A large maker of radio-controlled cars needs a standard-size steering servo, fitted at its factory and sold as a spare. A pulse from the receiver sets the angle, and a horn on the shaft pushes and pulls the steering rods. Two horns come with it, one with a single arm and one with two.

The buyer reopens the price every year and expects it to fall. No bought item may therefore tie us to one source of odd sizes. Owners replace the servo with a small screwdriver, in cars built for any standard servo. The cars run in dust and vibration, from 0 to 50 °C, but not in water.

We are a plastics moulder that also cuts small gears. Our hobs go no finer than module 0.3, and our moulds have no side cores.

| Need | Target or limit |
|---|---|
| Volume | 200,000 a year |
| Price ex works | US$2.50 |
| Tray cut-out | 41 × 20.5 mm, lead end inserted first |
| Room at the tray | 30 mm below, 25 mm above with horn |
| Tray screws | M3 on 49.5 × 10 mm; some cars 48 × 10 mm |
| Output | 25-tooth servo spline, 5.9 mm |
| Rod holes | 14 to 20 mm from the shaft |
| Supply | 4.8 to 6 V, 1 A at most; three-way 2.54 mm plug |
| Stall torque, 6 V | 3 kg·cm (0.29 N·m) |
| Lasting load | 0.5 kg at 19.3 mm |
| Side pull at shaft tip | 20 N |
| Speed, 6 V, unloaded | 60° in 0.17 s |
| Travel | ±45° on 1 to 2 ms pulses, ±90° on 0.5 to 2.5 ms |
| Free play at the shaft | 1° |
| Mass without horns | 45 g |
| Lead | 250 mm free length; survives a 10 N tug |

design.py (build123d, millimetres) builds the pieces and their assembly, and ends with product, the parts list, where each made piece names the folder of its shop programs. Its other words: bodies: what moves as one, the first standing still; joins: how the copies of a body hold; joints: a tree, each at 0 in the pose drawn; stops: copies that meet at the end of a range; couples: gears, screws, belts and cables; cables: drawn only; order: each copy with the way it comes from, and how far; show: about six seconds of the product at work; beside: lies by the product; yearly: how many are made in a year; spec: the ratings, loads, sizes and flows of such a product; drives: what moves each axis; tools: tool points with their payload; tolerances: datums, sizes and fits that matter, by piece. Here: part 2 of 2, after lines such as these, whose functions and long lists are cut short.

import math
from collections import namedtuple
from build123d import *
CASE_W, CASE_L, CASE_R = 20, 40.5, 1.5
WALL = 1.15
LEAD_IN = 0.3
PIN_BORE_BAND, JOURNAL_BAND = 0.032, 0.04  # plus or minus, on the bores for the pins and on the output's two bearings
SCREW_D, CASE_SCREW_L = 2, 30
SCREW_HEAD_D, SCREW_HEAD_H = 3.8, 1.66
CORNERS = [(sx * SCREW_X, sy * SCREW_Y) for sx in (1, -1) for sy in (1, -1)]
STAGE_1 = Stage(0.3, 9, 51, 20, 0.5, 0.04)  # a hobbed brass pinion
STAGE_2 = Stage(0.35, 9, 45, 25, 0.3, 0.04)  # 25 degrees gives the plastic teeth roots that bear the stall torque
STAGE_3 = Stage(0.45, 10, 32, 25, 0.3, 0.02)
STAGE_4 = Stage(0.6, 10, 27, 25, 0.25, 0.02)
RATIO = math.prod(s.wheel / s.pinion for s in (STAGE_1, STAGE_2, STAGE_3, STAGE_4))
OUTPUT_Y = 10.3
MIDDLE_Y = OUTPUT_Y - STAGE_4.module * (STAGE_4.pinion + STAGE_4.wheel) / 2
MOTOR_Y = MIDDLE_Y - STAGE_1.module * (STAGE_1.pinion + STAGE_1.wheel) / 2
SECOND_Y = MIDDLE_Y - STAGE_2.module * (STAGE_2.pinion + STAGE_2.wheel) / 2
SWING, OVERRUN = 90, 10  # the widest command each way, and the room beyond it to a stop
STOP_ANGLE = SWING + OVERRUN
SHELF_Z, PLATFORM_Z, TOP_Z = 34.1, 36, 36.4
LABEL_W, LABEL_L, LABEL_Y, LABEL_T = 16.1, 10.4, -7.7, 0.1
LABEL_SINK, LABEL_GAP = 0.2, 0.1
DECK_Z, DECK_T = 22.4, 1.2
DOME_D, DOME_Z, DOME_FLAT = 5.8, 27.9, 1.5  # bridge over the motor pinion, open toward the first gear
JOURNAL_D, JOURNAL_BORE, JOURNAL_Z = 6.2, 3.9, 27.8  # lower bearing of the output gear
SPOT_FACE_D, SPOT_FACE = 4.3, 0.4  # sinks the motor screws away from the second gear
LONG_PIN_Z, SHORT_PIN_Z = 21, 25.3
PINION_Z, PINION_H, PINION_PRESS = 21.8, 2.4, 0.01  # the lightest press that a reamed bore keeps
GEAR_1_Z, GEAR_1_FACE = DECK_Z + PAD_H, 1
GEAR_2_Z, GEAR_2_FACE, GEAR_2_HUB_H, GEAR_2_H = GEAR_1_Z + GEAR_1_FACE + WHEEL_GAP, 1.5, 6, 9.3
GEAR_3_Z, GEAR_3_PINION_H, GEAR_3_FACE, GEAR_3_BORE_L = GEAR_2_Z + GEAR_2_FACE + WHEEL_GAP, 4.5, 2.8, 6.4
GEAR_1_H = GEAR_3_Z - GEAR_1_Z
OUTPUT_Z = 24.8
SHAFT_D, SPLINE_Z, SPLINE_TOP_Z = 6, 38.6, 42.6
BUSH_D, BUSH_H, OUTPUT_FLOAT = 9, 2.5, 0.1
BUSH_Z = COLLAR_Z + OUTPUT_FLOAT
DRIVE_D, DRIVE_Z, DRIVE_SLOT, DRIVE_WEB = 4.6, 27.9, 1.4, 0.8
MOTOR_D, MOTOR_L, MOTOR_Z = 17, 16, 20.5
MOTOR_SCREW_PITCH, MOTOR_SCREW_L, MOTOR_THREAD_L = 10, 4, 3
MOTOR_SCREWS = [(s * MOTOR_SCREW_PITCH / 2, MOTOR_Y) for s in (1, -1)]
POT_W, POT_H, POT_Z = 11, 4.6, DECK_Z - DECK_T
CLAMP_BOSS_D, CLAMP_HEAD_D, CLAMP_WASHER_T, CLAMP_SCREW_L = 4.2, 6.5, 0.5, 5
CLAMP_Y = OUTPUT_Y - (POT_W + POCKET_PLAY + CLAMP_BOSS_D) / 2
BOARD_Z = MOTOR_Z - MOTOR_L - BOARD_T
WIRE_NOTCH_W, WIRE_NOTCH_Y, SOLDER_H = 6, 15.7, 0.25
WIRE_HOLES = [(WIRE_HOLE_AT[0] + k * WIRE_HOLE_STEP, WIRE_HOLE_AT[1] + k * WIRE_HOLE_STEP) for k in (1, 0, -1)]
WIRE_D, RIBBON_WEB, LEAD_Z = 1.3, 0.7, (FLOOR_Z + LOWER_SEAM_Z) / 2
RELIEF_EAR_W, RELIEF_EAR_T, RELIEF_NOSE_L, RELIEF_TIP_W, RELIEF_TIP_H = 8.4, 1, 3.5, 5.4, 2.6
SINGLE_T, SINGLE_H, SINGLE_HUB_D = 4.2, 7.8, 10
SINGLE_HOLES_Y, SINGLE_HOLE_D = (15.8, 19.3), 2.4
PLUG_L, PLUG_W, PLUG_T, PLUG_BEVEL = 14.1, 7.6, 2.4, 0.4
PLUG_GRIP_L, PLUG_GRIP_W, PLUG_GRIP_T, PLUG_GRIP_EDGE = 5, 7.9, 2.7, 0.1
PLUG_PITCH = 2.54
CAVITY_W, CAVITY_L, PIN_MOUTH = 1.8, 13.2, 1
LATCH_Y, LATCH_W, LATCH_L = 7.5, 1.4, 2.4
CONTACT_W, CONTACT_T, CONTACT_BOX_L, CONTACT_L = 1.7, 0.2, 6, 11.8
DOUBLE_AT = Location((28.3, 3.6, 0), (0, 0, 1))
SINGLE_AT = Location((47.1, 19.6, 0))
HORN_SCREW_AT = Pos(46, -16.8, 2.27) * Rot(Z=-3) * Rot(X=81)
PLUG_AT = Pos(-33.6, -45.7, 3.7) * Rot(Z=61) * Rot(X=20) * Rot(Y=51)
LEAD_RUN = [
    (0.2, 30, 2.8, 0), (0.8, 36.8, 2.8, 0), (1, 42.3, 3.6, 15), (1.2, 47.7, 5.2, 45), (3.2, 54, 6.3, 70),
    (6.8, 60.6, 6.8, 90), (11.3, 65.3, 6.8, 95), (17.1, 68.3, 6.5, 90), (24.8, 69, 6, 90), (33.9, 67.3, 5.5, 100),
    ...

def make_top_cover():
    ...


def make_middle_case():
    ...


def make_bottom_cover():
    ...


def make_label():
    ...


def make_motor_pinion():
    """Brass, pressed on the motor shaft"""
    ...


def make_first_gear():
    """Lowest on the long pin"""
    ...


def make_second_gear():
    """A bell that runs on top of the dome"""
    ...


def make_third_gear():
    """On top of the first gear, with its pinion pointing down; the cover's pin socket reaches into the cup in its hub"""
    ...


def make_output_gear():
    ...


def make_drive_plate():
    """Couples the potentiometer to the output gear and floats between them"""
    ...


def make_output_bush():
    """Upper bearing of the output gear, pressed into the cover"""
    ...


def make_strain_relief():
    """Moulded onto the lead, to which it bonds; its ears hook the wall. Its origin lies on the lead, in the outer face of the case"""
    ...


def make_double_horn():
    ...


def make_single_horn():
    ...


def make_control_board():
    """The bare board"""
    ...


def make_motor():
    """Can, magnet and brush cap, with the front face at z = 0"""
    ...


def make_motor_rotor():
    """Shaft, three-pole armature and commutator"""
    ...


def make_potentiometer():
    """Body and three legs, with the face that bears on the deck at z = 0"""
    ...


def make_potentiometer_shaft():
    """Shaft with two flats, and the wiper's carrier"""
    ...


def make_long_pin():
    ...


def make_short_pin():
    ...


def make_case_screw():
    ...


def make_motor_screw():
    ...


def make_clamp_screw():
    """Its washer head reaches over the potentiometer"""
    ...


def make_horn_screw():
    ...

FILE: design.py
def make_plug_housing():
    """The wires enter at y = 0; the bevels on its nose key it in the receiver."""
    with BuildPart() as plug:
        for width, thickness, length, bevel in ((PLUG_W, PLUG_T, PLUG_L, PLUG_BEVEL), (PLUG_GRIP_W, PLUG_GRIP_T, PLUG_GRIP_L, PLUG_GRIP_EDGE)):
            with BuildSketch(Plane.XZ) as section:
                Rectangle(width, thickness)
                chamfer(section.vertices().group_by(Axis.Y)[-1], bevel)
            extrude(amount=-length)
        with GridLocations(PLUG_PITCH, 0, 3, 1):
            Box(CAVITY_W, CAVITY_L, CAVITY_W, align=(Align.CENTER, Align.MIN, Align.CENTER), mode=Mode.SUBTRACT)
            Box(PIN_MOUTH, PLUG_L, PIN_MOUTH, align=(Align.CENTER, Align.MIN, Align.CENTER), mode=Mode.SUBTRACT)
            with Locations((0, LATCH_Y, 0)):
                Box(LATCH_W, LATCH_L, PLUG_T, align=(Align.CENTER, Align.MIN, Align.MAX), mode=Mode.SUBTRACT)
    return plug.part


def make_plug_contact():
    """Crimp barrel at y = 0, socket at the far end, and a lance that catches in the housing's window"""
    start = CAVITY_L - CONTACT_L
    with BuildPart() as contact:
        with BuildSketch(Plane.XZ.offset(-CONTACT_L)):
            Rectangle(CONTACT_W, CONTACT_W)
            Rectangle(CONTACT_W - 2 * CONTACT_T, CONTACT_W - 2 * CONTACT_T, mode=Mode.SUBTRACT)
        extrude(amount=CONTACT_BOX_L)
        with BuildSketch(Plane.XZ):
            Circle(CONTACT_W / 2 - 0.02)
            Circle(WIRE_D / 2, mode=Mode.SUBTRACT)
        extrude(amount=CONTACT_BOX_L - CONTACT_L)
        with BuildSketch(Plane.YZ):
            Polygon((LATCH_Y - start, -PLUG_T / 2), (LATCH_Y - start + LATCH_L - LEAD_IN, -CONTACT_W / 2), (LATCH_Y - start, -CONTACT_W / 2), align=None)
        extrude(amount=LATCH_W / 4, both=True)
    return contact.part


def wire_path(side):
    """One wire of the lead, from its hole in the board to its contact: side 1 is black, 0 red, -1 white."""
    along = Vector(0, 1, 0)
    path = [(Vector(*WIRE_HOLES[1 - side], BOARD_Z - SOLDER_H - WIRE_D / 2), Vector(-1, 1, 0).normalized()),
            (Vector(side * WIRE_D, CASE_L / 2 - WALL - RELIEF_EAR_T, LEAD_Z), along),
            (Vector(side * WIRE_D, CASE_L / 2 + RELIEF_NOSE_L, LEAD_Z), along)]
    middle = [Vector(0, CASE_L / 2 + RELIEF_NOSE_L, LEAD_Z), *(Vector(p[:3]) for p in LEAD_RUN), PLUG_AT.position]
    for before, here, after, (*_, roll) in zip(middle, middle[1:], middle[2:], LEAD_RUN):
        ahead = (after - before).normalized()
        right = ahead.cross(Vector(0, 0, 1)).normalized()
        across = right * math.cos(math.radians(roll)) + right.cross(ahead) * math.sin(math.radians(roll))
        path.append((here + across * side * WIRE_D, ahead))
    plug = Plane(PLUG_AT)
    path += [(plug.from_local_coords((-side * PLUG_PITCH, y, 0)), plug.y_dir) for y in (0, PLUG_GRIP_L)]
    return [["case", [round(v, 3) for v in point], [round(v, 3) for v in way]] for point, way in path]


if __name__ == "__main__":
    case_screw, motor_screw, contact = make_case_screw(), make_motor_screw(), make_plug_contact()
    assembly = Compound(children=[
        Location((0, 0, 0)) * make_middle_case(),  # Middle case-1
        Location((0, 0, 0)) * make_top_cover(),  # Top cover-1
        Location((0, 0, 0)) * make_bottom_cover(),  # Bottom cover-1
        Location((0, LABEL_Y, PLATFORM_Z - LABEL_SINK)) * make_label(),  # Label-1
        *[Location((x, y, SCREW_HEAD_H), (180, 0, 0)) * case_screw for x, y in CORNERS],  # Case screw
        Location((0, MOTOR_Y, MOTOR_Z)) * make_motor(),  # Motor-1
        Location((0, MOTOR_Y, MOTOR_Z)) * make_motor_rotor(),  # Motor rotor-1
        *[Location((x, y, DECK_Z - SPOT_FACE)) * motor_screw for x, y in MOTOR_SCREWS],  # Motor screw
        Location((0, MOTOR_Y, PINION_Z), (0, 0, 90)) * make_motor_pinion(),  # Motor pinion-1
        Location((0, MIDDLE_Y, LONG_PIN_Z)) * make_long_pin(),  # Long pin-1
        Location((0, SECOND_Y, SHORT_PIN_Z)) * make_short_pin(),  # Short pin-1
        Location((0, MIDDLE_Y, GEAR_1_Z)) * make_first_gear(),  # First gear-1
        Location((0, SECOND_Y, GEAR_2_Z)) * make_second_gear(),  # Second gear-1
        Location((0, MIDDLE_Y, GEAR_3_Z)) * make_third_gear(),  # Third gear-1
        Location((0, OUTPUT_Y, OUTPUT_Z)) * make_output_gear(),  # Output gear-1
        Location((0, OUTPUT_Y, DRIVE_Z)) * make_drive_plate(),  # Drive plate-1
        Location((0, OUTPUT_Y, BUSH_Z)) * make_output_bush(),  # Output bush-1
        Location((0, OUTPUT_Y, POT_Z)) * make_potentiometer(),  # Potentiometer-1
        Location((0, OUTPUT_Y, POT_Z)) * make_potentiometer_shaft(),  # Potentiometer shaft-1
        Location((0, CLAMP_Y, POT_Z - POT_H), (180, 0, 0)) * make_clamp_screw(),  # Clamp screw-1
        Location((0, 0, BOARD_Z)) * make_control_board(),  # Control board-1
        Location((0, CASE_L / 2, LEAD_Z)) * make_strain_relief(),  # Strain relief-1
        PLUG_AT * make_plug_housing(),  # Plug housing-1
        *[PLUG_AT * Pos(k * PLUG_PITCH, CAVITY_L - CONTACT_L, 0) * contact for k in (-1, 0, 1)],  # Plug contact
        DOUBLE_AT * make_double_horn(),  # Double horn-1
        SINGLE_AT * make_single_horn(),  # Single horn-1
        HORN_SCREW_AT * make_horn_screw(),  # Horn screw-1
    ])

UP, DOWN = [0, 0, 1], [0, 0, -1]
BLACK, WHITE = "#3a3a3c plastic", "white plastic"
MOTOR = "brushed DC motor, 17 mm round can, 6 V, 16400 rpm, 2.1 mNm and 0.8 A at stall"
POTENTIOMETER = "rotary potentiometer 5k linear, 11 mm, 220 degrees, long legs"
PLUG = "servo lead plug, 3-way 2.54 mm with crimp contacts, DC supply 6 V 3 A and signal"
CASE_SCREWS = [f"Case screw-{n}" for n in (1, 2, 3, 4)]
MOTOR_RPM, MOTOR_STALL, EFFICIENCY = 16400, 0.0021, 0.6  # at 6 V; N m
STALL_TORQUE = round(MOTOR_STALL * RATIO * EFFICIENCY, 2)  # 0.31 N m through 245 : 1
STALL_PULL = round(1000 * STALL_TORQUE / SINGLE_HOLES_Y[0])  # 20 N at the single horn's inner hole
SPEED = round(MOTOR_RPM * 6 / RATIO, -1)  # 400 degrees a second: 0.15 s for 60 degrees


def hinge(name, y, z):
    return {"name": name, "type": "hinge", "on": "case", "moves": name, "at": [0, y, z], "axis": UP}


def mesh(follows, drive, stage, pinion, wheel):
    return {"follows": follows, "drive": drive, "ratio": -stage.wheel / stage.pinion, "between": [pinion, wheel]}


def held(at, band):
    return {"at": at, "size": [-band, band]}


product = {
    "name": "Standard analog hobby servo, 3 kg cm",
    "yearly": 200000,
    "pieces": {
        "Top cover": {"folder": "top_cover", "material": "PA6-GF30", "finish": BLACK},
        "Middle case": {"folder": "middle_case", "material": "PA6-GF30", "finish": BLACK},
        "Bottom cover": {"folder": "bottom_cover", "material": "PA6-GF30", "finish": BLACK},
        "Label": {"folder": "label", "material": "PET", "finish": "#0c0c0e plastic"},
        "Motor pinion": {"folder": "motor_pinion", "material": "brass C360", "finish": "brass"},
        "First gear": {"folder": "first_gear", "material": "PA6", "finish": WHITE},
        "Second gear": {"folder": "second_gear", "material": "acetal (POM)", "finish": WHITE},
        "Third gear": {"folder": "third_gear", "material": "PA6-GF30", "finish": WHITE},
        "Output gear": {"folder": "output_gear", "material": "acetal (POM)", "finish": WHITE},
        "Drive plate": {"folder": "drive_plate", "material": "acetal (POM)", "finish": WHITE},
        "Output bush": {"folder": "output_bush", "material": "PA6", "finish": WHITE},
        "Control board": {"folder": "control_board", "material": "FR4", "finish": "green plastic"},
        "Strain relief": {"folder": "strain_relief", "material": "TPU", "finish": "black rubber"},
        "Double horn": {"folder": "double_horn", "material": "PA6-GF30", "finish": BLACK},
        "Single horn": {"folder": "single_horn", "material": "PA6-GF30", "finish": BLACK},
        "Motor": {"bought": MOTOR, "material": "steel DC01", "finish": "zinc steel", "grams": 11,
                  "threads": [{"male": False, "d": SCREW_D, "pitch": 0.4, "from": [x, 0, 0], "to": [x, 0, -MOTOR_THREAD_L]} for x, _ in MOTOR_SCREWS]},
        "Motor rotor": {"bought": MOTOR, "material": "steel C45", "finish": "steel", "grams": 4.5},
        "Potentiometer": {"bought": POTENTIOMETER, "finish": "black plastic", "grams": 1.1},
        "Potentiometer shaft": {"bought": POTENTIOMETER, "finish": "black plastic", "grams": 0.3},
        "Long pin": {"bought": "needle roller DIN 5402 1.5 x 13.8, hardened and ground", "material": "bearing steel 100Cr6", "finish": "steel", "grams": 0.19},
        "Short pin": {"bought": "needle roller DIN 5402 1.5 x 9.8, hardened and ground", "material": "bearing steel 100Cr6", "finish": "steel", "grams": 0.13},
        "Case screw": {"bought": f"TAPPING {SCREW_D}x{CASE_SCREW_L}", "finish": "blackened steel"},
        "Motor screw": {"bought": f"ISO7045 M{SCREW_D}x{MOTOR_SCREW_L}"},  # set with thread locker, which is not drawn
        "Clamp screw": {"bought": "washer head tapping screw 2 x 5, cross recess", "material": "steel", "finish": "zinc steel", "grams": 0.3,
                        "threads": [{"male": True, "d": SCREW_D, "pitch": -0.6, "from": [0, 0, 0], "to": [0, 0, -CLAMP_SCREW_L]}]},
        "Horn screw": {"bought": "pan head tapping screw 2.6 x 8, cross recess", "material": "steel", "finish": "blackened steel", "grams": 0.4},  # cuts its thread in the output gear when a horn is fitted
        "Plug housing": {"bought": PLUG, "material": "PBT-GF30", "finish": BLACK, "grams": 0.25},
        "Plug contact": {"bought": PLUG, "material": "phosphor bronze", "finish": "gold", "grams": 0.08},
    },
    "bodies": {
        "case": ["Middle case-1"],
        "output": ["Output gear-1", "Drive plate-1", "Potentiometer shaft-1"],
        "third gear": ["Third gear-1"],
        "second gear": ["Second gear-1"],
        "first gear": ["First gear-1"],
        "rotor": ["Motor rotor-1", "Motor pinion-1"],
    },
    "joins": [
        ["Motor pinion-1", "Motor rotor-1", "press"],
        ["Long pin-1", "Middle case-1", "press"],
        ["Short pin-1", "Middle case-1", "press"],
        ["Output bush-1", "Top cover-1", "press"],
        ["Motor-1", "Control board-1", "solder"],
        ["Potentiometer-1", "Control board-1", "solder"],
        ["Label-1", "Top cover-1", "glue"],  # self-adhesive
    ],
    # The motor drives the output through four spur stages; the drive plate turns the potentiometer's shaft with the output.
    # Teeth, pins and journals are greased; the grease is not drawn
    "joints": [
        {**hinge("output", OUTPUT_Y, JOURNAL_Z), "range": [-STOP_ANGLE, STOP_ANGLE]},
        hinge("third gear", MIDDLE_Y, GEAR_3_Z),
        hinge("second gear", SECOND_Y, DOME_Z),
        hinge("first gear", MIDDLE_Y, GEAR_1_Z),
        hinge("rotor", MOTOR_Y, MOTOR_Z),
    ],
    "stops": [{"joint": "output", "at": end, "between": ["Output gear-1", "Top cover-1"]} for end in (-STOP_ANGLE, STOP_ANGLE)],
    "couples": [
        mesh("third gear", "output", STAGE_4, "Third gear-1", "Output gear-1"),
        mesh("second gear", "third gear", STAGE_3, "Second gear-1", "Third gear-1"),
        mesh("first gear", "second gear", STAGE_2, "First gear-1", "Second gear-1"),
        mesh("rotor", "first gear", STAGE_1, "Motor pinion-1", "First gear-1"),
    ],
    "drives": [{"joint": "output", "by": ["Motor-1", "Motor rotor-1"], "rated": 0.1, "peak": STALL_TORQUE, "speed": SPEED, "brake": False}],
    # The tool point is the outer hole of the single horn when that is fitted, and the payload the lasting pull there; the horn is drawn beside the servo
    "tools": [{"on": "Output gear-1", "at": [0, OUTPUT_Y - SINGLE_HOLES_Y[1], SPLINE_TOP_Z + SINGLE_T / 2], "payload_kg": 0.5}],
    # Supply: one rail of 4.8 to 6 V, under 1 A at stall, from the receiver through the plug: red wire to J1.2, black wire back from J1.1.
    # Command: pulses of 1 to 2 ms at 50 Hz on the white wire to J1.3 and the servo chip U1, an M51660L; the trimmer RV2 sets the centre.
    # Motor: 0.8 A at stall from the bridge Q1 to Q4 (rated 4 A or more), whose gates resistors hold off; its two tabs are soldered into the board at M1.
    # Position sensor: from U1's regulator to the foot resistor R12, wiper to U1's position input; its three legs are soldered into the board at RV1.
    # There is no brake, fan or stop button: the bridge turns off when the pulses stop. The wires are 26 AWG, for 2 A.
    "cables": [{"d": WIRE_D, "finish": finish, "through": wire_path(side)} for side, finish in ((1, "black plastic"), (0, "#e8281e plastic"), (-1, WHITE))],
    "order": [
        {"put": ["Middle case-1"]},
        {"put": ["Potentiometer-1", "Potentiometer shaft-1"], "from": DOWN, "travel": 32},
        {"put": ["Clamp screw-1"], "from": DOWN, "travel": 22},
        {"group": "motor", "steps": [
            {"put": ["Motor-1", "Motor rotor-1"]},
            {"put": ["Motor pinion-1"], "from": UP, "travel": 6}]},
        {"put": ["@motor"], "from": DOWN, "travel": 26},  # its polarity mark goes toward +x; the mark is not drawn
        {"put": ["Motor screw-1", "Motor screw-2"], "from": UP, "travel": 12},
        {"put": ["Control board-1"], "from": DOWN, "travel": 6},  # the lead, with its relief moulded on, is already soldered to the board
        {"put": ["Long pin-1", "Short pin-1"], "from": UP, "travel": 12},
        {"put": ["First gear-1"], "from": UP, "travel": 14},
        {"put": ["Second gear-1"], "from": UP, "travel": 14},
        {"put": ["Drive plate-1"], "from": UP, "travel": 10},
        {"put": ["Output gear-1"], "from": UP, "travel": 14},
        {"put": ["Third gear-1"], "from": UP, "travel": 18},
        {"group": "cover", "steps": [
            {"put": ["Top cover-1"]},
            {"put": ["Output bush-1"], "from": DOWN, "travel": 14}]},
        {"put": ["@cover"], "from": UP, "travel": 20},
        {"put": ["Strain relief-1"], "from": DOWN, "travel": 6},
        {"put": ["Bottom cover-1"], "from": DOWN, "travel": 6},  # before it closes, the trimmer under the board sets the centre on pulses of 1.5 ms
        {"put": CASE_SCREWS, "from": DOWN, "travel": 34},
        {"put": ["Label-1"], "from": UP, "travel": 10},
        {"put": ["Plug housing-1", "Plug contact-1", "Plug contact-2", "Plug contact-3"], "from": UP, "travel": 15},  # they come on the lead
        {"put": ["Double horn-1", "Single horn-1", "Horn screw-1"], "from": UP, "travel": 15},
    ],
    "show": [
        {"move": {"output": SWING / 2}, "seconds": 0.8},
        {"move": {"output": -SWING / 2}, "seconds": 1.2},
        {"move": {"output": SWING}, "seconds": 1.4},
        {"move": {"output": -SWING}, "seconds": 1.6},
        {"move": {"output": 0}, "seconds": 1},
    ],
    # The running fits are held closer than the rest of the mouldings
    "tolerances": {
        "Middle case": {"features": [held([JOURNAL_D / 2, OUTPUT_Y, (OUTPUT_Z + JOURNAL_Z) / 2], JOURNAL_BAND)]},
        "Output gear": {"features": [held([0, 0, (JOURNAL_Z - OUTPUT_Z) / 2], JOURNAL_BAND),
                                     held([SHAFT_D / 2, 0, BUSH_Z + BUSH_H / 2 - OUTPUT_Z], JOURNAL_BAND)]},
        "Output bush": {"features": [held([0, 0, BUSH_H / 2], JOURNAL_BAND)]},
        "First gear": {"features": [held([0, 0, GEAR_1_H / 2], PIN_BORE_BAND)]},
        "Second gear": {"features": [held([0, 0, GEAR_2_HUB_H], PIN_BORE_BAND)]},
        "Third gear": {"features": [held([0, 0, GEAR_3_BORE_L / 2], PIN_BORE_BAND)]},
    },
    "beside": ["Double horn-1", "Single horn-1", "Horn screw-1"],
    "spec": {
        "grams": 40,
        "volts": 6,
        "loads": [{"joint": "output", "newton_metres": STALL_TORQUE},
                  {"on": "Output gear-1", "newtons": STALL_PULL, "way": [1, 0, 0], "at": [0, OUTPUT_Y, SPLINE_TOP_Z]}],
    },
}
